**Product:** a hand-held, battery-powered electronic pipette that draws up and dispenses sixteen equal doses at once.

**Who and why**
- Life-science labs fill 384-well plates by hand. One move should serve a whole column of 16 wells.

**Performance**
- Doses up to 12.5 µL, set in steps of 0.05 µL
- Every channel within 3 % of a 12.5 µL dose
- Only the disposable tip touches the sample
- 150 fill-and-dispense cycles per charge; full charge within 16 hours

**Handling**
- One hand does everything: dosing at 5 N or less, throwing off all tips at 20 N or less
- Tips are loaded by pressing the row into a rack, up to 60 N in all
- At most 160 mm long, 250 mm high, 50 mm wide and 300 g
- At most 30 mm wide just above the tips, so that neighbouring columns stay visible

**Must fit**
- 384-well plates to ANSI/SLAS 4: 16 wells at 4.5 mm
- Our 12.5 µL tip: taper 1 in 15, from 1.7 mm at the nose to 2.16 mm; collar 3.8 mm outside
- Our 9 V adapter, barrel plug 3.5 × 1.35 mm
- Standard rechargeable cells that the customer can change without tools

**Environment and service**
- Room-temperature lab; wiped with 70 % ethanol, never autoclaved
- Tip-holding ends wear: service must be able to renew any one. All 16 ends level within 0.2 mm.

**Business**
- 3,000 a year
- Works cost at most €220, with modest tooling

**Our shop**
- We assemble, calibrate and repair instruments. Regular suppliers cover machining, casting, sheet metal, plastics and rubber moulding, printing, springs, wire parts, plating, die cutting and electronics.

# The design

## What the dose demands

The sample may touch only the tip, so pistons move air and the air moves the liquid. A 1.0 mm piston displaces 0.785 µL per mm, so 12.5 µL takes 15.9 mm. I give it 18 mm upward, and 2 mm below zero to blow out the last drop.

Volume follows the square of the diameter: 0.01 mm too much on 1 mm costs 2 % of the 3 % allowed. The pistons must therefore be ground.

The other loads are 60 N upward on the row when tips are loaded, and tip friction when they come off. I take 3 N a tip, to be tested.

## Where sixteen pistons can go

| Option | What the numbers say | Result |
|---|---|---|
| One large piston for all tips | One loose tip vents all sixteen | Out |
| Sixteen pistons in a row over the tips | Bushes 8 mm long with 0.16 mm play can rock 0.02 rad; the end pistons, 33.75 mm out, move 0.68 mm, or 4.2 % of the dose | Out |
| Sixteen in a 4 × 4 grid, with hoses to the tips | Corner pistons 7.6 mm out: 0.15 mm, or 1.0 % | Chosen |
| Piston 1.5 mm | 0.022 µL per 0.0127 mm motor step, about two steps to a 0.05 µL increment | Out |
| Piston 1.0 mm | 0.010 µL a step, five steps to an increment | Chosen |

The pump needs 105 mm with its screw raised. Under a separate handle it would stack up: 12 mm of foot, 105 of pump, about 90 for a hand and 50 for a head make 257 mm, over the 250 allowed. So the pump lies inside the grip. The grip rises from the heel of a 25 mm wide foot and leans 22° toward the toe, which brings most of the head over the foot.

## The pump

Walls of 2 mm leave 21 mm inside the grip, enough for a 20 mm linear stepper. It gives 35 N against an estimated 15 N of seal drag. A bought motor with its own nut and screw is cheaper than a gearmotor, encoder and separate screw. Its fine thread also holds position without current.

The cylinder block is 32 × 17 × 25 mm, with bores at 3.6 mm. Fixed O-rings of 1 mm cord sit in 2.7 mm pockets round the pistons: (2.7 − 1)/2 = 0.85 mm, a 15 % squeeze. Piston heads float sideways in the carrier, so small errors of pitch don't bend them. A silicone pad takes up their end play. Two 4 mm rods guide the carrier, carry the motor and clamp the seal plate. An optical sensor sees the screw's tail and gives zero.

Each piston has its own polyurethane hose, 0.5 mm in the bore.

## Holding and throwing off tips

Sixteen fittings are pressed into one bar up to a shoulder, so all seats lie in one plane. The 2.8 mm shoulder passes the stripper's 2.9 mm slot, so a worn fitting draws out downward.

The shells hold the bar along both edges. Each side takes 30 N about 6.8 mm from the central ridge: 30 × 6.8 / (75 × 2²/6) = 4.1 MPa in the 2 mm deck.

A long lever under the lower fingers presses the stripper down 4.2 mm. The finger pushes 48.6 mm from the pivot, and the stripper's posts stand 22.5 mm from it. All sixteen tips together would need (48 + 3)/2.16 = 24 N, over the limit. So the slot's edge is sunk 0.7 mm under six tips, and ten leave first: (30 + 3)/2.16 = 15 N. Two springs return stripper and lever.

The forefinger has a short trigger on a snap switch.

## Power within the cost

Two AAA cells sit side by side in a drawer that opens without tools. Four cells would add 20 g, and their voltage would still fall as they empty. A step-up converter holds 5 V for the motor instead.

The motor's 1.7 W at about 80 % efficiency draws 0.9 A. With 4.6 s of movement a cycle, 150 cycles take 150 × 4.6 × 0.9 / 3600 = 0.17 Ah of the 0.30 Ah.

The 16-hour allowance and the €220 aim decide the charger: a Zener diode, a transistor and a resistor feed a tenth of the capacity, 30 mA. A fast charger would need end-of-charge sensing.

## Materials and processes at 3,000 a year

| Pieces | Material | Process and what it asks |
|---|---|---|
| Shells, bezel, drawer | PC-ABS | Injection moulding; walls near 2 mm, thinner in the drawer, draft, edges leaning 3.5° where steel shuts on steel |
| Hand rest, keys | ABS | Injection moulding; cored backs |
| Trigger, ejector lever, piston carrier | Acetal | Injection moulding; low friction on pins and rods |
| Fitting bar, stripper | PBT-GF30 | Injection moulding; stiff; inside corners rounded in the stripper |
| Tip fittings | PEEK | Moulded round a steel tube; no seam on the taper |
| Cylinder block | Aluminium 6061-T6 | Milled, drilled from both ends, anodised |
| Pistons | Stainless 316 | Headed from wire, centreless ground |
| Guide rods | Stainless 303 | Turned; flats milled |
| Seal plate, drive plate | Stainless 304 | Laser-cut, no tool to pay for |
| Ejector rods; springs | Stainless 304 | Headed; coiled |
| Battery contacts | Spring steel | Laser-cut, formed, nickel-plated |
| Key mat | Silicone | Compression moulded |
| Pane; display gasket; piston pad | PC; foam; silicone | Cut on steel-rule dies |
| Board | FR4 | Two layers, surface-mount parts reflow soldered; chips and beeper not drawn |

The block stays a machined part: its seal pockets would need cutting even in a casting.

Bought: motor with screw, O-rings, hoses, nipples, steel tubes, lever pin, screws, cells, fuse, switches, sensor, display and charging socket.

## Building it from the inside out

1. Bond the nipples into the block. Add seals, seal plate, rods, carrier, pistons, pad, drive plate and motor.
2. Press the fittings into the bar; add stripper, springs and rods.
3. Connect the hoses, add the lever and its pin, and test for leaks on the bench.
4. Build the keypad on the bezel, and the contacts, fuse and cells into the drawer.
5. Lay everything in the left shell, close with the right shell and three screws, and snap on the hand rest. Calibrate by weighing.

## Check against the brief

| Target | Verdict |
|---|---|
| 12.5 µL in 0.05 µL steps | Met: 14.1 µL available, 0.01 µL a motor step |
| Each channel within 3 % | To be tested; 1.0 % for rocking and 1.4 % for 1 K of drift leave 0.6 %, so the pistons' diameters must agree within 0.003 mm |
| Only the tip touches the sample | Met in normal use; vapour and splashes can reach a fitting |
| 150 cycles a charge | To be tested; 0.17 of 0.30 Ah by calculation, for the motor alone |
| Charge within 16 h | To be tested; 300 × 1.4 / 30 = 14 h. Open for common 800 mAh cells, which would take 37 h: either the charger gets more current and end-of-charge sensing, or the buyer must agree to 300 mAh cells only |
| Dosing at most 5 N | To be tested; by calculation 2.2 N at the start and 4.1 N at the stop with the finger at the middle of the trigger, but over 5 N from about 2 mm above it; the trigger needs a softer spring or a higher pivot |
| Tips off at most 20 N | To be tested; 15 N at 3 N a tip with the finger near the lever's top, but over 20 N from 19 mm below the top (33 × 22.5 / 20 = 37 mm from the pivot); the lever needs a finger seat above that |
| One hand for everything | To be tried with small hands before the moulds are ordered; the grip is 45 mm deep, 55 mm at the lever |
| 60 N tip loading | Met by calculation: 4.1 MPa in the bar's deck, where PBT-GF30 bears over 100, and about 2 MPa at the root of the shells' ribs, where PC-ABS bears about 50 |
| 160 × 250 × 50 mm | Met: 142 × 223 × 45 mm |
| 300 g | Met: about 265 g, calculated |
| 30 mm above the tips | Met: 25 mm |
| Plate, tip, adapter | Met: 16 at 4.5 mm; taper 1.7 to 2.16 mm; 3.5 × 1.35 socket |
| Standard cells, no tools | Met: two AAA in a drawer |
| Ethanol wiping | To be tested on the plastics |
| Renewable ends | Met by geometry: 2.8 mm through 2.9 mm; the housing is opened to reconnect the hose |
| Ends level within 0.2 mm | To be tested |
| €220 | Not costed; bought motor, simple charger, milled block and laser-cut plates serve it. Parts, and tools for fifteen moulded shapes, must be quoted before release |

Two more weak spots stay open. The hoses run roughly 60 to 100 mm, so the channels' air spaces differ by about 8 µL. Each space holds about 50 µL inside a warm hand: 1 K of drift during a dose moves 50/293 = 0.17 µL, or 1.4 %. Hose sockets 3 mm deep in the block instead of 13.7 would take off about 8 µL, and so 0.2 %; if the hand warms the air by more than 1 K, the block also needs insulation. And only keypad and display are sealed against splashes. The gaps round trigger, lever and stripper allow wiping, not flooding.

design.py (build123d, millimetres) builds the pieces and their assembly, and ends with product, the parts list, where each made piece names the folder of its shop programs. Its other words: bodies: what moves as one, the first standing still; joins: how the copies of a body hold; joints: a tree, each at 0 in the pose drawn; stops: copies that meet at the end of a range; followers: pushed along until they touch; springs: their two ends; cables: drawn only; order: each copy with the way it comes from, and how far; show: about six seconds of the product at work; bends: pressed aside as the other moves; limbs: a latch, tab or flap that bends as part of its piece; yearly: how many are made in a year; spec: the ratings, loads, sizes and flows of such a product. Part 1 of 2:

FILE: design.py
"""Cordless 16-channel electronic pipette, 12.5 µL.

The instrument's own axes: x from heel to toe, y from sole to head, z across; the shells part at z = 0.
"""
import math
from functools import cache

from build123d import *


# Housing
WALL, DRAFT = 2, 1
SHUT_OFF = 3.5  # the lean of edges along which a mould's halves shut on each other
COVE = 0.7  # inside corners of the thin mouldings, half their wall
HALF, HEEL, TOE, CROTCH, LEAN = 12.5, 1, 120.5, (47.5, 49.3), 22
GRIP_BACK, GRIP_FRONT = -41, 4.3
HEAD_HALF, HEAD_BACK, HEAD_CORNER, HEAD_SLOPE = 21.5, -41.3, (135.5, 215.2), 12
HEAD_THICK, HEAD_WEDGE, HEAD_BULGE, HEAD_END = 21, 8, 3.5, -1.5
BAND_LOW, BAND_HIGH, BAND_END, BAND_SUNK = 127.4, 143.5, 2.7, 0.9
BARB_AT, BARB = -1.5, 0.7
REST_PROFILE = [(-41.3, BAND_LOW), (-41.8, 130), (-43.1, 132.4), (-45.3, 134.2), (-48, 135.4), (-50.8, 136.6), (-52.9, 138.3), (-53.9, 140.7), (-54.2, BAND_HIGH)]
RIB_TOP, RIB_PITCH, RIB_END = 121, 6.6, -7
NUB_AT, NUB, NUB_HIGH = (86, 151.5), 3, 2
SCREW_SEATS = [(6, 15, 1), (116, 13.7, 1), (86, 166, -1)]  # x, y and the side of the head
PILOT, SCREW_LAND = 1.75, 3
LEDGE = 7.5  # the shells' inner ribs end this far from the parting

# Foot: one column of a 384-well plate, ANSI/SLAS 4
CHANNELS, PITCH, FIRST, PROUD = 16, 4.5, 41, 7.2
ROW = [FIRST + PITCH * k for k in range(CHANNELS)]
MIDDLE = (ROW[0] + ROW[-1]) / 2
STRIPPER_HALF, STRIPPER_ENDS, SLOT_ENDS = 6.6, (6, 116.5), (10.2, 112)
SLOT_STEPS = [(28, 47.5), (73, 92.5)]  # sunk lengths, whose tips are pushed off later
BAR_LOW, BAR_DECK, BAR_HIGH, BAR_ENDS = 6, 8, 12, (37, 112)
CONE_END, CONE_SOLE, CONE_BORE = 1.7, 2.16, 0.5
SHOULDER, SHANK, SHANK_PRESS, SLOT = 2.8, 2.35, 0.1, 2.9  # a fitting is pressed in up to its shoulder, and draws out through the slot
NEEDLE, NEEDLE_BORE, NEEDLE_LOW, NEEDLE_HIGH = 0.65, 0.4, -2.5, 15.5  # the steel tube in a fitting, on which its hose is pushed
EJECT_RODS, TOWER, TOWER_SEAT, TOWER_HIGH = [(MIDDLE - 7 * PITCH, 4), (MIDDLE + 7 * PITCH, -4)], 6.9, 12.5, 21.5
EJECT_ROD_AT, GUIDE_PLAY, STRIPPER_TRAVEL = 1.8, 0.15, 4.2
EJECT_ROD = (3, TOWER_HIGH - EJECT_ROD_AT, 4.5, 1.5, (2.4, 0.3))  # its shank and its head both run in the tower
EJECT_SPRING = dict(wire=0.3, outer=4, active_coils=6, free_length=12, fitted_length=TOWER_HIGH - EJECT_ROD[3] - TOWER_SEAT)
EJECT_PIVOT, EJECT_HUB, EJECT_SWING, POST_HIGH = (MIDDLE + 5 * PITCH, 13.5), 3.4, 10.5, 13.7
EJECT_PIN, EJECT_PIN_LONG, PEG = 2, 20, 3
LEVER_HALF, LEVER_TOP, LEVER_BACK, LEVER_FRONT, LEVER_SHOE = 7.2, 42, 2.8, 13.5, 22.3

# Trigger, in the grip's axes
TRIGGER_HALF, TRIGGER_LOW, TRIGGER_HIGH, TRIGGER_FRONT = 5, 73.5, 98.5, 11.5
TRIGGER_PIVOT, TRIGGER_SWING, TRIGGER_BACK, TRIGGER_NOSE, TRIGGER_SEAT = (-0.9, 95.5), 8, 0.8, (-3.5, 87.5), (-5.5, 79)
TRIGGER_SPRING = dict(wire=0.4, outer=4, active_coils=11, free_length=16.5, fitted_length=13)
PLUNGER_TOP, PLUNGER_TRAVEL = 7, 1.9  # the switch clicks at 0.8, and the trigger stops at 1.2

# Pump, along the grip from the foot of the cylinder block
PUMP_AT, PUMP_LONG, BLOCK_WIDE, BLOCK_HIGH = (-22, -6.5), 32, 17, 25
PISTON, PISTON_LONG, PISTON_HEAD, PISTON_POINT = 1, 31, (1.8, 0.8), (0.5, 0.8)
PAD, PAD_THICK, PAD_SQUEEZE = 13.2, 1, 0.2  # a rubber pad holds the heads down without play
STROKE, BLOW_OUT = 18, 2  # 0.785 µL a mm: 12.5 µL and 1.6 µL in reserve, and 1.6 µL to blow out
SEAL_BORE, SEAL_CORD = 0.8, 1  # precision rings, cord ±0.03, in PFPE grease; in the pocket their centre line is stretched 3 %
BORE_PITCH, BORE, POCKET, POCKET_DEEP, POCKET_LEAD = 3.6, 1.5, 2.7, 1.15, 0.15  # the rings are squeezed 15 %, and fill 78 %
BORES = [(BORE_PITCH * i, BORE_PITCH * j) for i in (-1.5, -0.5, 0.5, 1.5) for j in (-1.5, 1.5, -0.5, 0.5)]
TUBE, TUBE_BORE, SOCKET, SOCKET_DEEP = 1.6, 0.5, 1.8, 13.7
NIPPLE_IN, NIPPLE_COLLAR, NIPPLE_OUT = 2, (2.4, 0.6), 4
ROD, RODS, ROD_STUD, ROD_RELIEF, ROD_TAP = 4, [(-12.5, 0), (12.5, 0)], (2.5, 6), (1.8, 1.1), (2, 5)
ROD_FLATS = (3.5, 3)
SEAL_PLATE, CARRIER_HIGH, CARRIER_THICK, DRIVE_PLATE = 1.5, 8, 3.6, 2.5
RECESS = PISTON_HEAD[1] + PAD_THICK - PAD_SQUEEZE
DRIVE_SCREWS, DRIVE_BOSS = [(-8.8, -4.8), (8.8, 4.8)], 7.5
MOTOR, MOTOR_LONG, MOTOR_NOSE, MOTOR_FLANGE, SCREW_LONG = 20, 20, 2.5, 0.8, 48.5
CARRIER_AT = BLOCK_HIGH + SEAL_PLATE + BLOW_OUT
DRIVE_AT = CARRIER_AT + CARRIER_HIGH
MOTOR_AT = DRIVE_AT + DRIVE_PLATE + STROKE + MOTOR_NOSE
HOME_AT = DRIVE_AT + DRIVE_PLATE + SCREW_LONG - BLOW_OUT + 1  # the screw's tail clears the beam 1 mm above the stop
ROD_LONG = MOTOR_AT - BLOCK_HIGH - SEAL_PLATE
LANE_BACK, LANE, LANE_ENDS = -18.6, 2.6, (83.5, 98, 108)  # the leads lie between two ribs, in the grip's axes

# Keypad, from the front corners of the head's top face
BEZEL_HIGH, BEZEL_TOP, KEY_PROUD = 7, 1.8, 2
WINDOW_AT, WINDOW, SOUND_HOLE, SOUND_BORE = -14.7, (13.5, 29.5), (-52.7, 0), 1.3
SMALL_KEY, SMALL_KEYS = (4.5, 8), [(x, y) for y in (-11, 11) for x in (-36.5, -44.5, -52.5)]
ROCKER_KEY, ROCKER_AT, ROCKER_ARM = (12, 5.5), -40.5, 3.5
ENTER_KEY, ENTER_AT = (6.5, 11), -61.5
SWITCHES = [*SMALL_KEYS, (ENTER_AT, 0), (ROCKER_AT + ROCKER_ARM, 0), (ROCKER_AT - ROCKER_ARM, 0)]
KEY_FLANGE, KEY_PLAY, SWITCH_HIGH, KEY_TRAVEL, BOARD, BOARD_HALF = 0.9, 0.3, 2.5, 0.3, 1.2, 17.5
MAT, MAT_WALL, MAT_SQUEEZE, MAT_FIELDS = 0.5, 1.4, 0.35, [(-57, -32, 17.3), (-67.1, -50, 7.8)]
PANE, PANE_THICK, GASKET_WINDOW, GASKET_THICK, DIE_CORNER, DISPLAY_HIGH = (19.6, 35), 1, (13.6, 29), 1, 0.5, 3.3
BEEPER_HIGH, SOUND_DUCT = 1.9, 3.3
KEYS_LOW, TRUNNION = -BEZEL_TOP - KEY_PLAY - KEY_FLANGE, 1
BOARD_TOP = KEYS_LOW - MAT - SWITCH_HIGH
MAT_HIGH, PANE_AT = SWITCH_HIGH + MAT - KEY_TRAVEL, BOARD_TOP + DISPLAY_HIGH + 0.7 * GASKET_THICK
BOARD_SCREWS = [(x, side * y) for x, y in ((-28.5, 9.8), (-61, 10.8)) for side in (-1, 1)]
LUGS, LUG_HOLE, LUG_BORE = (-14, -45), -BEZEL_HIGH - 2.8, 2.7
POWER_AT, JACK_AT = (-39, 15.2), 120.5
JACK_NECK, JACK_SEAT = 7.5, 3  # its square neck slides into a slot in each shell
DISPLAY_PINS = [(-26, 2 * k - 4) for k in range(5)]
PLUGS = {"cells": (-53.7, 13.2, 2, -1), "motor": (-63.3, 0, 4, 1), "sensors": (-53.5, -11.6, 5, 1), "charger": (-43, -13, 3, 1)}  # x, y, poles, the way they face

# Battery drawer, along the head's underside
LIP_ARC, LIP_AT, TRAY_LOW, TRAY_HIGH, TRAY_HALF = 27.3, 5.8, 2.5, 7.5, 16.3
CELL, CELL_LONG, CELL_Y, CELL_Z, CELL_FRONT = 10.3, 44.3, 9.5, 7.75, -4.3  # IEC HR03 (AAA)
STRIP, CLIP_BEND, CLIP_GAP, CLIP_GRIP, CLIP_WIDE, CLIP_LEG, CLIP_TOP = 0.2, 0.8, 2, 0.18, 4, 6.5, 11.5
WING_ROOT, WING_LONG, WING_WIDE, WING_TIP, WING_BEND, WING_ANGLE, WING_FREE = 2.3, 10.2, 5, 3, 1, 13, 9  # a wing's tip enters a recessed minus pole
WING_Y, WING_GIVE, BRIDGE_ARM, CLIP_BARB = 1.5, 0.6, 9.9, (0.3, 1.5)  # the cradle's end stops a cell before it overbends its wing
CATCH_AT, CATCH_ROOT, CATCH_ARM, CATCH_THICK, CATCH, CATCH_SWING = -29, -16, HEAD_HALF - WALL - 0.2, 2, 0.9, 3.4
FLOOR, SHELF_END, TAIL_END, TAIL_HALF, DRAWER_TRAVEL = 1.3, -58, -68, 14.7, 54.5
RAIL_LOW, RAIL_HIGH, RAIL_STOP, TAB, TAB_HALF = TRAY_HIGH + 0.25, TRAY_HIGH + 1.35, -2, 3, 17.3
TAIL_THICK, TAIL_HIGH, TAB_AT, TAB_LOW = 1.2, TRAY_HIGH + 3, RAIL_STOP - DRAWER_TRAVEL, RAIL_HIGH + 0.25
LEAD_POSTS = [(-56.3, 3 * k) for k in range(3)]  # the two leads are woven between them
FUSE_END = (-3.3, 10.5, TRAY_LOW + FLOOR + 1.2 - CLIP_TOP)  # from the plus contact
CELL_BACK = CELL_FRONT - CELL_LONG
WING_RISE = WING_LONG * math.sin(math.radians(WING_ANGLE))
BACK_WALL, FRONT_WALL = CELL_BACK - STRIP - CLIP_GAP / 2, CELL_FRONT + WING_RISE + STRIP + CLIP_GAP / 2

UP = Rot(-90, 0, 0)  # stands a piece's z axis up the instrument
GRIP = Pos(*CROTCH) * Rot(0, 0, -LEAN)
TOP = Pos(*HEAD_CORNER) * Rot(0, 0, HEAD_SLOPE)
UNDER = TOP * Pos(0, -HEAD_THICK) * Rot(0, 0, HEAD_WEDGE)
PUMP, PANEL, DRAWER = GRIP * Pos(*PUMP_AT) * UP, TOP * UP, UNDER * UP
TRIGGER_SWITCH = GRIP * Pos(TRIGGER_NOSE[0] - PLUNGER_TOP, TRIGGER_NOSE[1] + 1.5) * Rot(0, 0, -90)
HOME_SENSOR = GRIP * Pos(PUMP_AT[0], PUMP_AT[1] + HOME_AT)
REST_END = Plane((BAND_END, 103, 0), x_dir=(0, 0, 1), z_dir=(1, -math.tan(math.radians(0.6)), 0))  # the ends of the hand rest, in the grip's axes
JACK = GRIP * Pos(HEAD_BACK, JACK_AT) * Rot(0, -90, 0)
BASE = (Align.CENTER, Align.CENTER, Align.MIN)
LOW = (Align.MIN, Align.MIN)


def spot(frame, *point):
    return (frame * Pos(*point)).position


def flat(frame, x, y):
    return tuple(spot(frame, x, y))[:2]


def slope(degrees):
    return math.tan(math.radians(degrees))


def grip_x(across, y):
    """Where a line along the grip crosses the height y."""
    return CROTCH[0] + across / math.cos(math.radians(LEAN)) + (y - CROTCH[1]) * slope(LEAN)


def span(x0, x1, y0, y1, mode=Mode.ADD):
    with Locations((x0, y0)):
        Rectangle(x1 - x0, y1 - y0, align=LOW, mode=mode)


def nearest(edges, *points):
    return [min(edges, key=lambda e: (e.center() - Vector(p)).length) for p in points]


def finger_pad(inset):
    """The swelling between lever and trigger."""
    with BuildPart() as pad:
        with BuildSketch(Plane(GRIP)) as side:
            Polygon((-9, LEVER_TOP + inset), (7.2 - inset, LEVER_TOP + inset), (7.2 - inset, 63), (-inset, 84), (-9, 84), align=None)
            fillet(side.vertices().sort_by_distance((7, 63, 0))[0], 30)
        extrude(amount=7.8 - inset, taper=DRAFT)
        fillet(nearest(pad.edges(), spot(GRIP, 7, 50, 7.8)), 4 - inset)
    return pad.part


@cache
def housing(inset=0.0):
    """Half of the housing as a solid, or what lies inset under its skin."""
    half, kink = HALF - inset, CROTCH[1] - (grip_x(GRIP_BACK, CROTCH[1]) - HEEL) / slope(LEAN)
    with BuildPart() as body:
        with BuildSketch():
            Polygon((HEEL, 0), (TOE, 0), (TOE, CROTCH[1] - (TOE - CROTCH[0]) * slope(LEAN)), flat(GRIP, GRIP_FRONT, 0),
                    flat(GRIP, GRIP_FRONT, 158.5), flat(GRIP, GRIP_BACK, 128.5), (HEEL, kink), align=None)
            if inset:
                offset(amount=-inset, kind=Kind.INTERSECTION)
        extrude(amount=half, taper=DRAFT)
        rim = lambda *points: nearest(body.edges(), *[(*p, half) for p in points])
        fillet(rim((HEEL, kink / 2), flat(GRIP, GRIP_BACK, 53)), half - 0.5)
        chamfer(rim(flat(GRIP, GRIP_FRONT, 80)), 3.2 - 0.6 * inset)
        fillet(nearest(body.edges(), spot(GRIP, GRIP_FRONT - 3.4, 80, half), spot(GRIP, GRIP_FRONT - inset, 80, HALF - 3.4)), 2.5 - inset / 2)
        if not inset:
            fillet(rim((TOE / 2, 0), (TOE, 9), flat(GRIP, 40, 0)) + nearest(body.edges(), (TOE, 0, 6), (TOE, 19, 6)), 1.9)
        with BuildSketch(Plane(UNDER)):
            span(-130, 10, inset, 45)
        extrude(amount=25, taper=DRAFT)
        under = Plane(UNDER * Pos(0, inset) * UP)
        fillet([e for e in body.edges() if all(abs(under.to_local_coords(e @ t).Z) < 0.3 and 0.01 < e.center().Z < HALF + 0.01 for t in (0, 1))
                and -100 < under.to_local_coords(e.center()).X < 0], 3 + inset / 2)
        with BuildSketch(Plane(GRIP * Pos(0, BAND_LOW - 50) * UP)):  # the head's round back runs on from the grip's
            span(-120, 80, -30, 0)
            with Locations((HEAD_BACK + inset, 0)):
                RectangleRounded(200, 2 * (HEAD_HALF - inset), HEAD_HALF - inset - 0.3, align=(Align.MIN, Align.CENTER), mode=Mode.SUBTRACT)
        extrude(amount=160, mode=Mode.SUBTRACT)
        if not inset:
            fillet(nearest(body.edges(), spot(UNDER, -30, 0, HEAD_HALF)), 1.2)
        add(finger_pad(inset))
    return body.part


def crowned(back, front, half):
    """A section with a rounded front."""
    with BuildSketch() as section:
        with BuildLine():
            Polyline((front - 2.3, half), (back, half), (back, -half), (front - 2.3, -half))
            ThreePointArc((front - 2.3, -half), (front, 0), (front - 2.3, half))
        make_face()
        fillet(section.vertices().group_by(Axis.X)[-1], 1.2)
    return section.sketch


def notch(frame, x0, x1, y0, y1, high):
    """A notch in a shell's rim, of this size at its floor; it widens toward the parting."""
    with BuildPart() as cut:
        with BuildSketch(Plane(frame * Pos(0, 0, high))):
            span(x0, x1, y0, y1)
        extrude(amount=-high - 2, taper=-SHUT_OFF)
    return cut.part


@cache
def openings():
    """What is left open in the rim of a shell, but for the head's top and front."""
    gap = 0.3
    with BuildPart() as cut:
        with BuildSketch(Plane(UP * Pos(0, 0, -2))):  # sole
            add(stripper_plan(-gap))
            span(MIDDLE, TOE, -STRIPPER_HALF - gap, STRIPPER_HALF + gap)
        extrude(amount=WALL + 3)
        add(notch(Pos(), 0, STRIPPER_ENDS[1] + gap, -3, WALL + 2, STRIPPER_HALF + gap), mode=Mode.INTERSECT)
        add(notch(GRIP, 0, 9, -3, LEVER_TOP + gap, LEVER_HALF + gap))
        with BuildSketch(Plane(GRIP * Pos(0, -3) * UP)):
            add(crowned(5, LEVER_SHOE + gap, LEVER_HALF + gap))
        extrude(amount=5)
        add(notch(GRIP, 1, 9, TRIGGER_LOW - 1.4, TRIGGER_HIGH + gap, TRIGGER_HALF + gap))
        add(notch(GRIP * Pos(HEAD_BACK, JACK_AT), -1, JACK_SEAT + 1, -JACK_NECK / 2 - 0.1, JACK_NECK / 2 + 0.1, JACK_NECK / 2 + 0.1))
        with BuildSketch(Plane(DRAWER * Pos(LIP_AT, 0, -4))):  # for the drawer's lip
            Circle(LIP_ARC)
            Rectangle(60, 2 * (HEAD_HALF - WALL), mode=Mode.INTERSECT)
        extrude(amount=WALL + 5)
        with BuildPart():  # leads the drawer's tail up on to the floor
            with Locations(DRAWER * Pos(LIP_AT, 0, 1.3)):
                Cone(LIP_ARC - 0.1, LIP_ARC + 2.5, 1.3, align=BASE)
                Box(80, 2 * TRAY_HALF, 4, mode=Mode.INTERSECT)
    return cut.part


def head_opening():
    """Where the bezel and the drawer's front close the head."""
    with BuildPart() as cut:
        with BuildSketch(Plane(TOP * Pos(0, 0, -2))):
            span(-110, 40, -BEZEL_HIGH, 60)
            span(HEAD_END, 40, -40, 0)
            offset(amount=(HEAD_HALF + 1) * slope(0.6), kind=Kind.INTERSECTION)
        extrude(amount=HEAD_HALF + 4, taper=0.6)
    return cut.part


def counterbores(side):
    return [Pos(x, y, SCREW_LAND) * Solid.make_cone(2.35, 2.7, 35) for x, y, head in SCREW_SEATS if head == side]


def shell_ribs():
    """Pockets, cradles and pegs inside both shells."""
    pump, lever, trigger = GRIP * Pos(*PUMP_AT), Pos(*EJECT_PIVOT), GRIP * Pos(*TRIGGER_PIVOT)
    with BuildPart() as ribs:
        for along, long, wide in ((4, PUMP_LONG, BLOCK_WIDE), (BLOCK_HIGH - 4, PUMP_LONG, BLOCK_WIDE), (MOTOR_AT + 12, MOTOR + 0.3, MOTOR + 0.3)):
            with BuildSketch(Plane(pump * Pos(0, 0, 1.2))):  # cradles of block and motor
                span(-20, long / 2 + 1.5, along - 0.5, along + 0.5)
            extrude(amount=HALF, taper=-0.6)
            with BuildSketch(Plane(PUMP * Pos(0, 0, along))):
                SlotOverall(long + 0.3, wide + 0.25)
            extrude(amount=2, both=True, mode=Mode.SUBTRACT)
        with BuildSketch(Plane.XY.offset(LEDGE + 0.3)):  # pocket of the fitting bar
            span(BAR_ENDS[0] - 1.4, BAR_ENDS[1] + 1.4, BAR_LOW - 1.3, BAR_DECK + 1.3)
            span(BAR_ENDS[0] - 0.2, BAR_ENDS[1] + 0.2, BAR_LOW - 0.1, BAR_DECK + 0.1, Mode.SUBTRACT)
        extrude(amount=HALF - LEDGE)
        with BuildSketch(Plane.XY.offset(LEDGE)):
            for along, way in ((0, -1), (BLOCK_HIGH, 1)):  # gusseted ribs at the ends of the block
                with Locations(pump * Pos(0, along + way * 0.7)):
                    Rectangle(16, 1.2)
                with Locations(*[pump * Pos(x, along + way * 2.35) for x in (-6, 0, 6)]):
                    Rectangle(1.2, 4.5)
        extrude(amount=HALF - LEDGE)
        with BuildSketch(Plane(lever * Rot(0, 0, EJECT_SWING) * lever.inverse() * GRIP * Pos(LEVER_BACK + 0.04, 17, LEVER_HALF - 1.7))):
            with GridLocations(0, 5, 1, 3):  # the lever's stop, right behind the fingers
                span(-4.5, 0, -0.6, 0.6)
        extrude(amount=HALF - LEVER_HALF, taper=-0.6)
        with BuildSketch(Plane(GRIP * Pos(0, 0, 0.1))):  # keeps the leads off the lead screw
            span(LANE_BACK - 1, LANE_BACK, LANE_ENDS[0], LANE_ENDS[2])
        extrude(amount=HALF, taper=-0.6)
        with BuildSketch(Plane(trigger * Rot(0, 0, -TRIGGER_SWING) * Pos(TRIGGER_BACK - TRIGGER_PIVOT[0], -19.8))):  # the trigger's stop
            span(-5.5, 0, -0.6, 0.6)
        extrude(amount=HALF, taper=-0.6)
        posts = [(lever, 4.8, LEVER_HALF + 0.2), (trigger, PEG, TRIGGER_HALF - 1.8), (trigger, 4.2, TRIGGER_HALF + 0.2),
                 *[(TRIGGER_SWITCH * Pos(x, 0), PEG, 3) for x in (-3.25, 3.25)]]
        for place, d, end in posts:
            with Locations(place * Pos(0, 0, end)):
                Cone(d / 2, d / 2 + (HALF - end) * slope(0.6), HALF - end, align=BASE)
        with Locations(lever * Pos(0, 0, LEVER_HALF + 0.2) * Rot(180, 0, 0)):  # socket of the lever's pin
            CounterSinkHole(EJECT_PIN / 2 + 0.05, EJECT_PIN / 2 + 0.4, EJECT_PIN_LONG / 2 - LEVER_HALF, 90)
        with BuildSketch(Plane(GRIP * Pos(*TRIGGER_SEAT))):  # seat of the trigger spring
            span(-1.2, 0, -3.2, 3.3)
        extrude(amount=HALF, taper=-0.6)
        for y, z in ((0, 2.15), (2.65, 0)):  # and two fins round its end
            with BuildSketch(Plane(GRIP * Pos(*TRIGGER_SEAT) * Pos(0.2, y, z))):
                Rectangle(2, 1)
            extrude(amount=HALF, taper=-0.6)
        with BuildSketch(Plane(UNDER * Pos(0, 0, TRAY_HALF - 1.3))):  # the drawer's rail, with its stop and a lead-in
            Polygon((TAIL_END, RAIL_LOW), (RAIL_STOP - 1.5, RAIL_LOW), (RAIL_STOP + 1.2, RAIL_HIGH - 0.3), (RAIL_STOP + 1.2, CLIP_TOP), (RAIL_STOP, CLIP_TOP),
                    (RAIL_STOP, RAIL_HIGH), (TAIL_END, RAIL_HIGH), align=None)
        extrude(amount=8, taper=-0.6)
        with BuildSketch(Plane(TOP * Pos(0, BOARD_TOP - BOARD - 0.1, BOARD_HALF - 1.5))):  # ledge under the display
            span(-9.5, -5, -1, 0)
        extrude(amount=5, taper=-0.6)
        with BuildSketch(Plane(UNDER * Pos(0, CELL_Z + CELL / 2, CELL_Y - 1.5))):  # keeps a cell in its cradle
            span(-30, -18, 0.45, 1.45)
        extrude(amount=HALF, taper=-0.6)
        with Locations(*[TOP * Pos(x, LUG_HOLE, BOARD_HALF + 0.5) for x in LUGS]):  # pegs for the bezel
            Cylinder(1.2, 3, align=BASE)
        add(housing(BAND_SUNK), mode=Mode.INTERSECT)
        with BuildSketch(Plane.XY.offset(HALF - WALL - BARB)):  # pad behind the barb's notch
            along_band(BARB_AT - 1.4, 1.8, 1.2)
        extrude(amount=BARB + 0.05)
    return ribs.part


def screw_bosses(side):
    with BuildPart() as bosses:
        for x, y, head in SCREW_SEATS:
            with BuildSketch():
                with Locations((x, y)):
                    Circle(3.6 if head == side else 2.3)
                if y < BAND_LOW:  # tied to the end wall
                    span(*sorted((x, 0 if x < MIDDLE else TOE)), y - 1.2, y + 1.2)
            extrude(amount=HALF, taper=-0.6)
        add(housing(BAND_SUNK), mode=Mode.INTERSECT)
    return bosses.part


def along_band(start, end, more):
    """A patch of the grip's side under the hand rest."""
    low, high = BAND_LOW - more, BAND_HIGH + more
    Polygon(*[(grip_x(across, y), y) for across, y in ((start, low), (end, low), (end, high), (start, high))], align=None)


def barb_notch():
    with BuildPart() as notch:
        with BuildSketch(Plane.XY.offset(HALF - BAND_SUNK - BARB - 0.05)):
            along_band(BARB_AT - 0.25, BAND_END, 0.1)
        extrude(amount=BARB + 0.2)
    return notch.part


def grip_rib(y):
    """A rib along the side, which fades round the back."""
    back, end, r = grip_x(GRIP_BACK + HALF, y) - 0.15, grip_x(RIB_END, y), HALF - 2
    with BuildPart() as rib:
        with BuildLine(Plane.XZ.offset(-y)):
            Line((end, r), (back, r))
            CenterArc((back, 0), r, 90, 84)
        with BuildSketch(Plane.YZ.offset(end)):
            with Locations((y, r)):
                Circle(2.6)
        sweep()
        with Locations(Location((end, y, r), (0, 90, 0))):
            Sphere(2.6, 0, 90, align=BASE)
    return rib.part


def neck_nub():
    with BuildPart() as nub:
        with Locations((*NUB_AT, HALF - 1)):
            Cone(NUB / 2 + 0.2, NUB / 2 - 0.4, NUB_HIGH + 1, align=BASE)
        fillet(nub.edges().sort_by(Axis.Z)[-1], 0.8)
    return nub.part


@cache
def half_shell(side):
    """The right shell (side 1) or the mirror image of the left (side -1), skin up."""
    rim = Face(housing(WALL).faces().sort_by(Axis.Z)[0].outer_wire())
    with BuildPart() as band:
        with BuildSketch():
            along_band(-50, BAND_END + 0.2, 0.1)
        extrude(amount=HALF + 1, taper=-0.6)
        add(housing(BAND_SUNK), mode=Mode.SUBTRACT)
    with BuildPart() as shell:
        add(housing())
        add([neck_nub(), *[grip_rib(RIB_TOP - RIB_PITCH * k) for k in range(4)]])
        add([band.part, housing(WALL)], mode=Mode.SUBTRACT)
        add([shell_ribs(), screw_bosses(side)])
        with BuildSketch(Plane(JACK)):  # seat of the charging socket
            Circle(6)
            span(0, 7, -7, 7, Mode.INTERSECT)
        extrude(amount=-1.8)
        with BuildSketch(Plane(JACK).offset(-1.7)):
            span(0, 7.5, -6.2, 6.2)
        extrude(amount=1.7 - JACK_SEAT)
        with Locations(*[HOME_SENSOR * (Pos(4.4 * k, 0, 2.7) if side > 0 else Pos(9 * k, 0, LEDGE)) for k in (-1, 1)]):  # posts that hold the home sensor
            Cone(1.5, 1.6, 8.5 if side > 0 else 3.2, align=BASE)
        if side < 0:
            with Locations(*[HOME_SENSOR * Pos(x, 0, LEDGE) for x in (-9, 9)]):
                Cylinder(0.9, 4)
            with Locations(*[TRIGGER_SWITCH * Pos(x, 0, 0.5) for x in (-3.25, 3.25)]):
                Cylinder(0.92, 5.5)
            with BuildSketch(Plane(GRIP * Pos(LANE_BACK + LANE, 0, 3))):  # holds the leads down
                span(0, 1, *LANE_ENDS[1:])
            extrude(amount=8, taper=-0.6)
        with BuildSketch():  # a tongue on the right shell, its rebate in the left
            add(offset(rim, 0.9 if side > 0 else 1, mode=Mode.PRIVATE))
            add(rim, mode=Mode.SUBTRACT)
            span(0, HEAD_CORNER[0] + 10, BAND_LOW - 1 - side / 5, HEAD_CORNER[1] + 30, Mode.SUBTRACT)
            with Locations(GRIP):  # the thin wall over the lever has neither
                span(0, 9, LEVER_TOP, LEVER_TOP + WALL + 1 + side / 5, Mode.SUBTRACT)
        extrude(amount=1.1 - side / 10, dir=(0, 0, -side), mode=Mode.ADD if side > 0 else Mode.SUBTRACT)
        add([openings(), head_opening(), barb_notch(), *counterbores(side)], mode=Mode.SUBTRACT)
        for x, y, head in SCREW_SEATS:
            with Locations((x, y)):
                Cylinder(*((1.25, SCREW_LAND + 1) if head == side else (PILOT / 2, 7.5)), align=BASE, mode=Mode.SUBTRACT)
        with BuildSketch(Plane(UNDER * Pos(CATCH_AT - 0.4, TRAY_HIGH - 2.48, HEAD_HALF - WALL))):  # dimple for the drawer's catch
            Rectangle(3, 5.25)
        extrude(amount=CATCH - 0.05, taper=3, mode=Mode.SUBTRACT)
        if side < 0:
            with BuildSketch(Plane(TOP * Pos(POWER_AT[0], 0, HEAD_HALF + 1))):  # notch for the power switch
                span(-2.5, 2.5, BOARD_TOP - BOARD - 3.5, 0)
            extrude(amount=-WALL - 1.5, mode=Mode.SUBTRACT)
    return shell.part


def make_right_shell():
    return half_shell(1)


def make_left_shell():
    return mirror(half_shell(-1), Plane.XY)


def band_section(y, back, half, corner, end, barb=0.0):
    """A level section of the hand rest, in the grip's axes."""
    r, x = half - 0.5, lambda across: grip_x(across, y)
    with BuildSketch(Plane(GRIP.inverse() * Pos(0, y) * UP)) as section:
        with BuildLine():
            arc = EllipticalCenterArc((x(back + r), 0.5), x(r) - x(0), r, start_angle=90, arc_size=90)
            step = [(x(BARB_AT), half), (x(BARB_AT), half - barb)] if barb else []
            Polyline(arc @ 0, *step, (x(corner + barb), half - barb), (x(end), half - end + corner))
            mirror(about=Plane.XZ)
            Line((x(back), 0.5), (x(back), -0.5))
            Line((x(end), half - end + corner), (x(end), end - corner - half))
        make_face()
    return section.sketch


def rest_seat():
    """The room inside the band, which widens upward for its core."""
    with BuildPart() as seat:
        loft([band_section(y, GRIP_BACK + BAND_SUNK - grow, HALF - BAND_SUNK + grow, 0.55, 4, BARB) for y, grow in ((BAND_LOW - 1, 0), (BAND_HIGH + 1, 0.2))])
    return seat.part


def rest_pocket():
    """The flange is cored out from inside."""
    with BuildPart() as pocket:
        for x, low, high, half in ((28.8, 139, 141.6, 3.5), (32.5, 137.3, 141.65, 7), (38, 134.5, 141.7, 9), (55, 126, 141.8, 9.2)):
            with BuildSketch(Plane(GRIP.inverse() * Pos(x, 0) * Rot(0, 90, 0))):
                span(-half, half, low, high)
        loft(ruled=True)
    return pocket.part


def make_hand_rest():
    with BuildPart() as rest:
        loft([band_section(y, back, HALF + 0.2 + (y - BAND_LOW) * slope(0.7), 1.2, 3.7) for back, y in REST_PROFILE])
        split(bisect_by=REST_END, keep=Keep.BOTTOM)
        add([rest_seat(), rest_pocket()], mode=Mode.SUBTRACT)
    return rest.part


def head_plan(down, inset=0.0):
    """The bezel's outline at a depth under its top."""
    tilt = math.radians(LEAN + HEAD_SLOPE)
    back = (HEAD_BACK - spot(GRIP.inverse() * TOP, 0, -down).X) / math.cos(tilt)
    long, half, front = HEAD_HALF / math.cos(tilt), HEAD_HALF - inset - (BEZEL_HIGH - down) * slope(DRAFT), -(BEZEL_HIGH - down) * slope(DRAFT)
    with BuildSketch(Plane.XY.offset(-down)) as plan:
        with BuildLine():
            arc = EllipticalCenterArc((back + long, 0), long - 1.2 * inset, half, start_angle=90, arc_size=180)
            nose = ThreePointArc((front - 0.7 * inset, -half), (front + HEAD_BULGE - inset, 0), (front - 0.7 * inset, half))
            Line(arc @ 1, nose @ 0)
            Line(nose @ 1, arc @ 0)
        make_face()
        fillet(plan.vertices().group_by(Axis.X)[-1], 1.2)
    return plan.sketch


def key_plan(size, more=0.0):
    return RectangleRounded(size[0] + 2 * more, size[1] + 2 * more, min(size) / 2 - 0.2 + more)


def mat_plan(inset=0.0):
    with BuildSketch() as plan:
        for back, front, half in MAT_FIELDS:
            with Locations(((back + front) / 2, 0)):
                RectangleRounded(front - back - 2 * inset, 2 * (half - inset), 3 - inset)
    return plan.sketch


def make_bezel():
    with BuildPart() as bezel:
        loft([head_plan(BEZEL_HIGH), head_plan(0)])
        fillet(bezel.faces().sort_by(Axis.Z)[-1].edges(), 0.9)
        loft([head_plan(BEZEL_HIGH, 2.2), head_plan(BEZEL_TOP, 2.2)], mode=Mode.SUBTRACT)
        with BuildSketch(Plane.XY.offset(-BEZEL_TOP)):  # bosses for the board
            with Locations(*BOARD_SCREWS):
                Circle(1.9)
        extrude(amount=BOARD_TOP + BEZEL_TOP, taper=DRAFT)
        with Locations(*[(x, y, BOARD_TOP) for x, y in BOARD_SCREWS]):
            Cylinder(0.72, 4.5, align=BASE, mode=Mode.SUBTRACT)
        with BuildSketch(Plane.XY.offset(BOARD_TOP + MAT_HIGH - MAT_SQUEEZE)):  # a rim that seals on the key mat
            add(mat_plan())
            add(mat_plan(MAT_WALL - 0.2), mode=Mode.SUBTRACT)
        extrude(amount=2.5)
        with BuildSketch(Plane.XZ):  # forks for the rocker's trunnions
            span(ROCKER_AT - 2.4, ROCKER_AT + 2.4, KEYS_LOW + 0.15, -BEZEL_TOP)
            with Locations((ROCKER_AT, KEYS_LOW)):
                Circle(TRUNNION + 0.15, mode=Mode.SUBTRACT)
        extrude(amount=ROCKER_KEY[1] / 2 + 1.5, both=True)
        with BuildSketch(Plane.XY.offset(-BEZEL_TOP)):  # lugs for the shells' pegs
            with Locations(*[(x, side * (BOARD_HALF + 1.05)) for x in LUGS for side in (-1, 1)]):
                Rectangle(6, 1.7)
        extrude(amount=LUG_HOLE - 2.7 + BEZEL_TOP, taper=0.6)
        with Locations(*[Location((x, 0, LUG_HOLE), (90, 0, 0)) for x in LUGS]):
            Cylinder(LUG_BORE / 2, 2 * HEAD_HALF, mode=Mode.SUBTRACT)
        with BuildSketch():
            with Locations((WINDOW_AT, 0)):
                RectangleRounded(WINDOW[0] + 0.6, WINDOW[1] + 0.6, 0.6)
        extrude(amount=-BEZEL_TOP, taper=10, mode=Mode.SUBTRACT)
        with Locations((WINDOW_AT, 0, PANE_AT + PANE_THICK)):  # rebate for the pane
            Box(PANE[0] + 0.2, PANE[1] + 0.2, PANE_THICK, align=(Align.CENTER, Align.CENTER, Align.MAX), mode=Mode.SUBTRACT)
        with BuildSketch():
            for size, places in ((SMALL_KEY, SMALL_KEYS), (ROCKER_KEY, [(ROCKER_AT, 0)]), (ENTER_KEY, [(ENTER_AT, 0)])):
                with Locations(*places):
                    key_plan(size, 0.25)
            with Locations(SOUND_HOLE):
                Circle(SOUND_BORE / 2)
        extrude(amount=KEYS_LOW, mode=Mode.SUBTRACT)
    return bezel.part


def cut_sheet(size, thick, window=None):
    with BuildPart() as sheet:
        with BuildSketch():
            RectangleRounded(*size, DIE_CORNER)
            if window:
                RectangleRounded(*window, DIE_CORNER, mode=Mode.SUBTRACT)
        extrude(amount=thick)
    return sheet.part


def make_pane():
    return cut_sheet(PANE, PANE_THICK)


def make_display_gasket():
    return cut_sheet(PANE, GASKET_THICK, GASKET_WINDOW)  # holds the glass down on the board


def make_key_mat():
    """A skin between keys and switches, on a wall that stands on the board."""
    with BuildPart() as mat:
        extrude(mat_plan(), MAT_HIGH)
        extrude(mat_plan(MAT_WALL), MAT_HIGH - MAT, mode=Mode.SUBTRACT)
        with Locations(*[(x, y, MAT_HIGH) for x, y in SWITCHES]):  # a cap over each button
            Cylinder(1.9, KEY_TRAVEL, align=BASE)
        with Locations(*SWITCHES):
            Cylinder(1.3, SWITCH_HIGH, align=BASE, mode=Mode.SUBTRACT)
        with Locations((ROCKER_AT, 0)):  # a post under the rocker's axis
            Box(MAT_WALL, ROCKER_KEY[1], SWITCH_HIGH + MAT, align=BASE)
        with BuildSketch(Plane.XY.offset(BEEPER_HIGH)):  # a duct, sealed on beeper and bezel
            with Locations(SOUND_HOLE):
                Circle(SOUND_DUCT / 2)
        extrude(amount=MAT_SQUEEZE - BEZEL_TOP - BOARD_TOP - BEEPER_HIGH)
        with Locations(SOUND_HOLE):
            Hole(SOUND_BORE / 2)
    return mat.part


def make_key(size, rocks=False):
    high = KEY_FLANGE + KEY_PLAY + BEZEL_TOP + KEY_PROUD
    with BuildPart() as key:
        with BuildSketch():
            key_plan(size)
        extrude(amount=high, taper=DRAFT)
        fillet(key.faces().sort_by(Axis.Z)[-1].edges(), 0.8)
        if rocks:  # half-round trunnions
            with BuildSketch(Plane.XZ):
                Circle(TRUNNION)
                split(bisect_by=Plane.ZX)
            extrude(amount=size[1] / 2 + 1.5, both=True)
        else:  # flange, whose flat ends leave room for the gate's vestige
            with BuildSketch():
                key_plan(size, 0.8)
                Rectangle(size[0] + 2, size[1] + 0.8, mode=Mode.INTERSECT)
            extrude(amount=KEY_FLANGE)
        long, wide = (2.2, 2.2) if rocks else (size[1] / 2 - 1.8, size[0] - 2.2)
        with BuildSketch():  # cored out beside the switch
            with PolarLocations(long / 2 + 0.7, 2, 0 if rocks else 90):
                RectangleRounded(long, wide, long / 2 - 0.2)
        extrude(amount=high - 1.3, mode=Mode.SUBTRACT)
    return key.part


def make_small_key():
    return make_key(SMALL_KEY)


def make_enter_key():
    return make_key(ENTER_KEY)


def make_rocker_key():
    return make_key(ROCKER_KEY, rocks=True)


BOARD_OUTLINE = [(-3.5, BOARD_HALF), (-58, BOARD_HALF), (-67.5, 11.5), (-67.5, -11.5), (-58, -BOARD_HALF), (-3.5, -BOARD_HALF)]
POWER_PINS = [(POWER_AT[0] + x, POWER_AT[1], d) for x, d in ((-4.1, 1.5), (-2, 0.9), (0, 0.9), (2, 0.9), (4.1, 1.5))]


def make_board():
    with BuildPart() as board:
        with BuildSketch():
            Polygon(*BOARD_OUTLINE, align=None)
            for x, y, d in [*[(x, y, 0.9) for x, y in DISPLAY_PINS], *POWER_PINS, *[(x, y, 2.4) for x, y in BOARD_SCREWS]]:
                with Locations((x, y)):
                    Circle(d / 2, mode=Mode.SUBTRACT)
        extrude(amount=BOARD)
    return board.part


def drawer_front(inset=0.0):
    """All that lies behind the head's bulging front, in the drawer's axes."""
    with BuildPart() as room:
        with BuildSketch(Plane(DRAWER.inverse() * PANEL * Pos(0, 0, -40))):
            with BuildLine():
                nose = ThreePointArc((-inset, -HEAD_HALF), (HEAD_BULGE - inset, 0), (-inset, HEAD_HALF))
                Polyline(nose @ 1, (-70, HEAD_HALF), (-70, -HEAD_HALF), nose @ 0)
            make_face()
        extrude(amount=40)
    return room.part


def clip_wall(x, y, wide):
    """A wall with a round top, for a contact to straddle."""
    with BuildPart() as wall:
        with BuildSketch(Plane.XY.offset(TRAY_LOW)):
            with Locations((x, y)):
                Rectangle(CLIP_GAP + 2 * CLIP_GRIP, wide)
        extrude(amount=CLIP_TOP - TRAY_LOW, taper=1.1)
        fillet(wall.edges().filter_by(Axis.Y).group_by(Axis.Z)[-1], CLIP_BEND + 0.1)
    return wall.part


def under_tab():
    """The room under a tail's upper tab, which widens downward for the mould."""
    with BuildPart() as room:
        with BuildSketch(Plane.XY.offset(TAB_LOW)):
            span(TAB_AT - TAB, TAB_AT, TAIL_HALF - 0.3, TAB_HALF + 1)
        extrude(amount=-TAB_LOW, taper=-SHUT_OFF)
    return room.part


def tail_tabs():
    """Two tabs on a tail take the rail between them, and keep the drawer in the head."""
    with BuildPart() as tabs:
        with BuildSketch(Plane.YZ.offset(TAB_AT + 1)):  # a land under the upper tab, drafted the other way
            Polygon((TAIL_HALF - 0.5, TRAY_LOW), (TAIL_HALF + 0.02, TRAY_LOW), (TAIL_HALF + 0.09, TAB_LOW), (TAIL_HALF - 0.5, TAB_LOW), align=None)
        extrude(amount=-TAB - 2)
        add(under_tab(), mode=Mode.INTERSECT)
        with BuildSketch(Plane.XY.offset(TAB_LOW)):  # on the rail, and against its stop
            span(TAB_AT - TAB, TAB_AT, TAIL_HALF - 0.5, TAB_HALF)
        extrude(amount=TAIL_HIGH - TAB_LOW)
        with BuildSketch(Plane.XY.offset(TRAY_LOW)):  # under the rail
            span(TAIL_END, TAIL_END + 1.5, TAIL_HALF - TAIL_THICK, TAB_HALF)
        extrude(amount=TRAY_HIGH - TRAY_LOW, taper=0.6)
    return tabs.part


def drawer_tails():
    """The tray's back wall and two tails, round a shelf for fuse and leads."""
    inner, floor = TAIL_HALF - TAIL_THICK, TRAY_LOW + FLOOR
    with BuildPart() as tails:
        with BuildSketch(Plane.XY.offset(TRAY_LOW)):
            span(TAIL_END, BACK_WALL + CLIP_GAP / 2, inner, TAIL_HALF)
            mirror(about=Plane.XZ)
        extrude(amount=TAIL_HIGH - TRAY_LOW, taper=0.6)
        with BuildSketch(Plane.XY.offset(TRAY_LOW)):
            span(SHELF_END, BACK_WALL, 0.5 - TAIL_HALF, TAIL_HALF - 0.5)
        extrude(amount=FLOOR)
        add(clip_wall(BACK_WALL, 0, 2 * TAIL_HALF - 1))
        fillet(nearest(tails.edges(), (BACK_WALL - 1, 0, floor), *[((SHELF_END + BACK_WALL) / 2, side * inner, floor) for side in (-1, 1)]), COVE)
    return tails.part


def tray_pocket():
    with BuildPart() as pocket:
        with BuildSketch(Plane.XY.offset(TRAY_LOW + FLOOR)):
            span(CELL_BACK - 0.1, 8, 1.25 - TRAY_HALF, TRAY_HALF - 1.25)
        extrude(amount=TRAY_HIGH - TRAY_LOW, taper=-1.1)
        add(drawer_front(1.8), mode=Mode.INTERSECT)
        fillet(pocket.edges() - pocket.faces().sort_by(Axis.Z)[-1].edges(), COVE)
    return pocket.part


def make_battery_drawer():
    back, arm = BACK_WALL - CLIP_GAP / 2, CATCH_ARM
    bays = ((-CELL_Y, CELL_BACK + COVE, CELL_FRONT + WING_GIVE), (CELL_Y, CELL_BACK + WING_RISE - WING_GIVE, CELL_FRONT + WING_RISE))
    with BuildPart() as drawer:
        with BuildSketch(Plane.XY.offset(0.15)):  # front
            span(-8, 8, 0.15 - HEAD_HALF, HEAD_HALF - 0.15)
        extrude(amount=13, taper=-0.6)
        add(drawer_front(1.8), mode=Mode.SUBTRACT)
        split(bisect_by=Plane(DRAWER.inverse() * TOP * Pos(HEAD_END, 0) * Rot(0, 90, 0)))
        with BuildSketch(Plane.XY.offset(0.15)):  # lip in the head's underside
            with Locations((LIP_AT, 0)):
                Circle(LIP_ARC - 0.25)
            span(-30, 8, -arm, arm, Mode.INTERSECT)
        extrude(amount=TRAY_LOW)
        with BuildSketch(Plane.XY.offset(0.15)):  # a bead along its front edge, for the thumb
            SlotArc(ThreePointArc((0.6, -14), (2.1, 0), (0.6, 14), mode=Mode.PRIVATE), 2.2)
        extrude(amount=-0.7, taper=30)
        with BuildSketch(Plane.XY.offset(TRAY_LOW)):  # tray, and sprung arms with a catch each, which holds by a face of 50°
            span(back, 8, 0, TRAY_HALF)
            Polygon((8, arm), (CATCH_AT + 1.2, arm), (CATCH_AT + 1.2 - CATCH / slope(50), arm + CATCH), (CATCH_AT - 0.2, arm + CATCH), (CATCH_AT - 2.6, arm - 0.5),
                    (CATCH_AT - 2.6, arm - CATCH_THICK), (8, arm - CATCH_THICK), align=None)
            mirror(about=Plane.XZ)
        extrude(amount=TRAY_HIGH - TRAY_LOW, taper=0.6)
        add(drawer_front(), mode=Mode.INTERSECT)
        fillet(nearest(drawer.edges(), *[(-7.7, side * y, TRAY_LOW + 0.15) for side in (-1, 1) for y in (TRAY_HALF, arm - CATCH_THICK)]), COVE / 2)
        add(tray_pocket(), mode=Mode.SUBTRACT)
        add(drawer_tails())
        with BuildSketch(Plane.XY.offset(TRAY_LOW)):  # beside each plus contact, a rib that holds a reversed cell off it
            span(back + 1, CELL_BACK + 0.6, -CELL_Y - 3.8, -CELL_Y - 2.4)
            span(CELL_FRONT + WING_RISE - 0.6, 8, CELL_Y + 2.4, CELL_Y + 3.8)
            span(FRONT_WALL - CLIP_GAP / 2, FRONT_WALL + 0.3, WING_Y + CLIP_WIDE / 2, CELL_Y + 3)  # behind the bridge's arm
            for x, y, way in ((BACK_WALL, -CELL_Y, -1), (BACK_WALL, -WING_Y, -1), (FRONT_WALL, WING_Y, 1)):  # cheeks for the contacts' barbs
                with Locations(*[(x + way, y + side * (CLIP_WIDE / 2 + 0.65)) for side in (-1, 1)]):
                    Rectangle(1.6, 1.2)
        extrude(amount=CLIP_TOP - 1.2 - TRAY_LOW, taper=0.6)
        add(drawer_front(), mode=Mode.INTERSECT)
        for y, start, end in bays:
            with BuildSketch(Plane.YZ.offset(start)):  # cradle, open below to push the cell out
                with Locations((y, CELL_Z)):
                    Circle(CELL / 2 + 0.05)
                    span(-2.9, 2.9, TRAY_LOW - CELL_Z, 0)
                span(y - 5, y + 5, 0, TRAY_LOW + FLOOR, Mode.INTERSECT)
            extrude(amount=end - start, mode=Mode.SUBTRACT)
        with Locations(*[(x, y, TRAY_LOW) for x, y in LEAD_POSTS]):
            Cone(1.05, 0.95, 6, align=BASE)
        add([clip_wall(FRONT_WALL, WING_Y, CLIP_WIDE + 2.5), tail_tabs(), mirror(tail_tabs(), Plane.XZ, mode=Mode.PRIVATE)])
    return drawer.part


def make_plus_contact():
    """A strip bent over its wall, whose top is at the origin; two barbs hold its back leg."""
    with BuildPart() as clip:
        with BuildSketch(Plane.XZ):
            for grow, mode in ((STRIP, Mode.ADD), (0, Mode.SUBTRACT)):
                with Locations((0, grow)):
                    RectangleRounded(CLIP_GAP + 2 * grow, 20, CLIP_BEND + grow, align=(Align.CENTER, Align.MAX), mode=mode)
            span(-2, 2, -CLIP_LEG, 1, Mode.INTERSECT)
        extrude(amount=CLIP_WIDE / 2, both=True)
        with BuildSketch(Plane.YZ.offset(CLIP_GAP / 2)):
            Polygon(*[(side * (CLIP_WIDE / 2 + out), up - CLIP_LEG) for side, out, up in ((1, 0, 0), (1, *CLIP_BARB), (-1, *CLIP_BARB), (-1, 0, 0))], align=None)
        extrude(amount=STRIP)
    return clip.part


def winged_contact(arm):
    """The same clip with a sprung, tapered wing on one side, and a straight arm so long on the other."""
    x, middle = -CLIP_GAP / 2 - STRIP / 2, WING_WIDE / 2 - CLIP_LEG
    tip = (x - WING_RISE, -WING_ROOT - WING_LONG * math.cos(math.radians(WING_ANGLE)))
    with BuildPart() as contact:
        with BuildSketch(Plane.XY.offset(-CLIP_LEG)):
            with BuildLine():
                FilletPolyline(tip, (x, -WING_ROOT), (x, arm), radius=WING_BEND + STRIP / 2)
            trace(line_width=STRIP)
        extrude(amount=WING_WIDE)
        with BuildSketch(Plane.YZ):
            with Locations((0, middle)):
                Polygon(*[(y, side * wide / 2) for side in (-1, 1) for y, wide in ((tip[1] - 0.1, WING_TIP), (-WING_ROOT - 1, WING_WIDE), (arm, WING_WIDE))[::-side]], align=None)
        extrude(amount=-5, mode=Mode.INTERSECT)
        add(make_plus_contact())
    return contact.part


def make_minus_contact():
    return winged_contact(CLIP_WIDE / 2)


def make_bridge_contact():
    return winged_contact(BRIDGE_ARM)


def stripper_plan(inset=0.0):
    with BuildSketch() as plan:
        span(STRIPPER_ENDS[0] + STRIPPER_HALF, STRIPPER_ENDS[1] - inset, inset - STRIPPER_HALF, STRIPPER_HALF - inset)
        with Locations((STRIPPER_ENDS[0] + STRIPPER_HALF, 0)):
            Circle(STRIPPER_HALF - inset)
    return plan.sketch


def stripper_hollow():
    """It leaves a boss for each rod."""
    with BuildPart() as hollow:
        with BuildSketch(Plane.XY.offset(BAR_LOW)) as plan:
            add(stripper_plan(1.4))
            with Locations(*EJECT_RODS):
                SlotOverall(6.2, 4.8, mode=Mode.SUBTRACT)
            fillet([v for v in plan.vertices() if v.X > SLOT_STEPS[0][0] and abs(v.Y) > SLOT], COVE + 0.2)
        extrude(amount=WALL - BAR_LOW, taper=0.6)
        fillet(hollow.faces().sort_by(Axis.Z)[0].edges(), COVE)
    return hollow.part

def make_stripper():
    face = 0.2
    with BuildPart() as stripper:
        extrude(Pos(0, 0, BAR_LOW) * stripper_plan(), face - BAR_LOW, taper=0.6)
        chamfer(stripper.faces().sort_by(Axis.Z)[0].edges(), 0.3)
        add(stripper_hollow(), mode=Mode.SUBTRACT)
        with BuildSketch(Plane.XY.offset(BAR_LOW)):  # posts that the lever presses on
            with Locations((MIDDLE, STRIPPER_HALF - 0.7), (MIDDLE, 0.7 - STRIPPER_HALF)):
                Rectangle(5.5, 1.4)
        extrude(amount=POST_HIGH - BAR_LOW, taper=0.6)
        with Locations(*[(x, y, EJECT_ROD_AT - 0.4) for x, y in EJECT_RODS]):
            Cylinder(EJECT_ROD[0] / 2 - 0.01, BAR_LOW, align=BASE, mode=Mode.SUBTRACT)
        with BuildSketch():
            with Locations((sum(SLOT_ENDS) / 2, 0)):
                SlotOverall(SLOT_ENDS[1] - SLOT_ENDS[0], SLOT)
        extrude(amount=WALL + COVE, mode=Mode.SUBTRACT)
        with BuildSketch():
            for start, end in SLOT_STEPS:
                with Locations(((start + end) / 2, 0)):
                    SlotOverall(end - start + 2, 4.3)
        extrude(amount=face + 0.7, taper=10, mode=Mode.SUBTRACT)
    return stripper.part


def make_fitting_bar():
    with BuildPart() as bar:
        with BuildSketch(Plane.XY.offset(BAR_LOW)):
            span(*BAR_ENDS, 0.15 + WALL - HALF, HALF - WALL - 0.15)
            with Locations((MIDDLE, STRIPPER_HALF - 0.7), (MIDDLE, 0.7 - STRIPPER_HALF)):
                Rectangle(6.3, 2.2, mode=Mode.SUBTRACT)
        extrude(amount=BAR_DECK - BAR_LOW)
        with BuildSketch(Plane.XY.offset(BAR_DECK)):
            with Locations((MIDDLE, 0)):
                SlotCenterToCenter(ROW[-1] - ROW[0], 4.6)
            with Locations((EJECT_PIVOT[0], 0)):  # keeps the lever's arms apart
                Rectangle(1.6, 2 * LEVER_HALF - 3.7)
        extrude(amount=BAR_HIGH - BAR_DECK, taper=0.6)
        with Locations(*[(x, y, BAR_DECK) for x, y in EJECT_RODS]):  # towers that guide the rods and enclose the springs
            Cone(TOWER / 2, TOWER / 2 - 0.14, TOWER_HIGH - BAR_DECK, align=BASE)
        for d, low, high in ((EJECT_ROD[0] + GUIDE_PLAY, BAR_LOW, TOWER_SEAT), (EJECT_ROD[2] + GUIDE_PLAY - 0.05, TOWER_SEAT, TOWER_HIGH)):
            with Locations(*[(x, y, low) for x, y in EJECT_RODS]):
                Cone(d / 2, d / 2 + (high - low) * slope(0.6), high - low, align=BASE, mode=Mode.SUBTRACT)
        with Locations(*[(x, 0, BAR_HIGH) for x in ROW]):
            Hole((SHANK - SHANK_PRESS) / 2)
    return bar.part


def make_tip_fitting():
    with BuildPart() as fitting:  # moulded round its steel tube
        with BuildSketch(Plane.XZ):
            Polygon((CONE_BORE / 2, -PROUD), (CONE_END / 2 - 0.15, -PROUD), (CONE_END / 2, 0.3 - PROUD), (CONE_SOLE / 2, 0), (SHOULDER / 2, BAR_LOW - 1), (SHOULDER / 2, BAR_LOW),
                    (SHANK / 2, BAR_LOW), (SHANK / 2, BAR_HIGH - 0.6), (SHANK / 2 - 0.2, BAR_HIGH), (NEEDLE / 2, BAR_HIGH), (NEEDLE / 2, NEEDLE_LOW), (CONE_BORE / 2, NEEDLE_LOW), align=None)
        revolve(axis=Axis.Z)
        with BuildSketch(Plane.XY.offset(BAR_LOW)):  # six corners that crush in the bar's hole
            Circle(SHANK)
            RegularPolygon(SHANK / 2 + 0.02, 6, mode=Mode.SUBTRACT)
        extrude(amount=BAR_HIGH - BAR_LOW, mode=Mode.SUBTRACT)
    return fitting.part


def headed_pin(d, long, head, high, point):
    """A pin with a pointed end on z = 0; long is its length over all."""
    with BuildPart() as pin:
        with BuildSketch(Plane.XZ):
            Polygon((0, 0), (point[0] / 2, 0), (d / 2, point[1]), (d / 2, long - high), (head / 2, long - high), (head / 2, long), (0, long), align=None)
        revolve(axis=Axis.Z)
    return pin.part


def make_ejector_rod():
    return headed_pin(*EJECT_ROD)


def make_piston():
    return headed_pin(PISTON, PISTON_LONG, *PISTON_HEAD, PISTON_POINT)


def make_spring(spring):
    with BuildPart() as coil:
        Cylinder(spring["outer"] / 2, spring["fitted_length"], align=BASE)
        Hole(spring["outer"] / 2 - spring["wire"])
    return coil.part


def lever_hollow():
    with BuildPart() as hollow:
        with BuildSketch(Plane(Pos(0, -1.9) * UP)):
            add(crowned(-6, LEVER_FRONT - WALL, LEVER_HALF - WALL))
        extrude(amount=LEVER_TOP, taper=0.6)
        with BuildSketch(Plane(Pos(0, -1.9) * UP)):
            span(-6, 70, 1.6 - LEVER_HALF, LEVER_HALF - 1.6)
            with Locations(*[(flat(GRIP.inverse(), MIDDLE, POST_HIGH)[0], side * LEVER_HALF) for side in (-1, 1)]):  # the arms are thicker over the stripper's posts
                Rectangle(8, 4.5, mode=Mode.SUBTRACT)
        extrude(amount=-25, taper=-0.6)
    return hollow.part
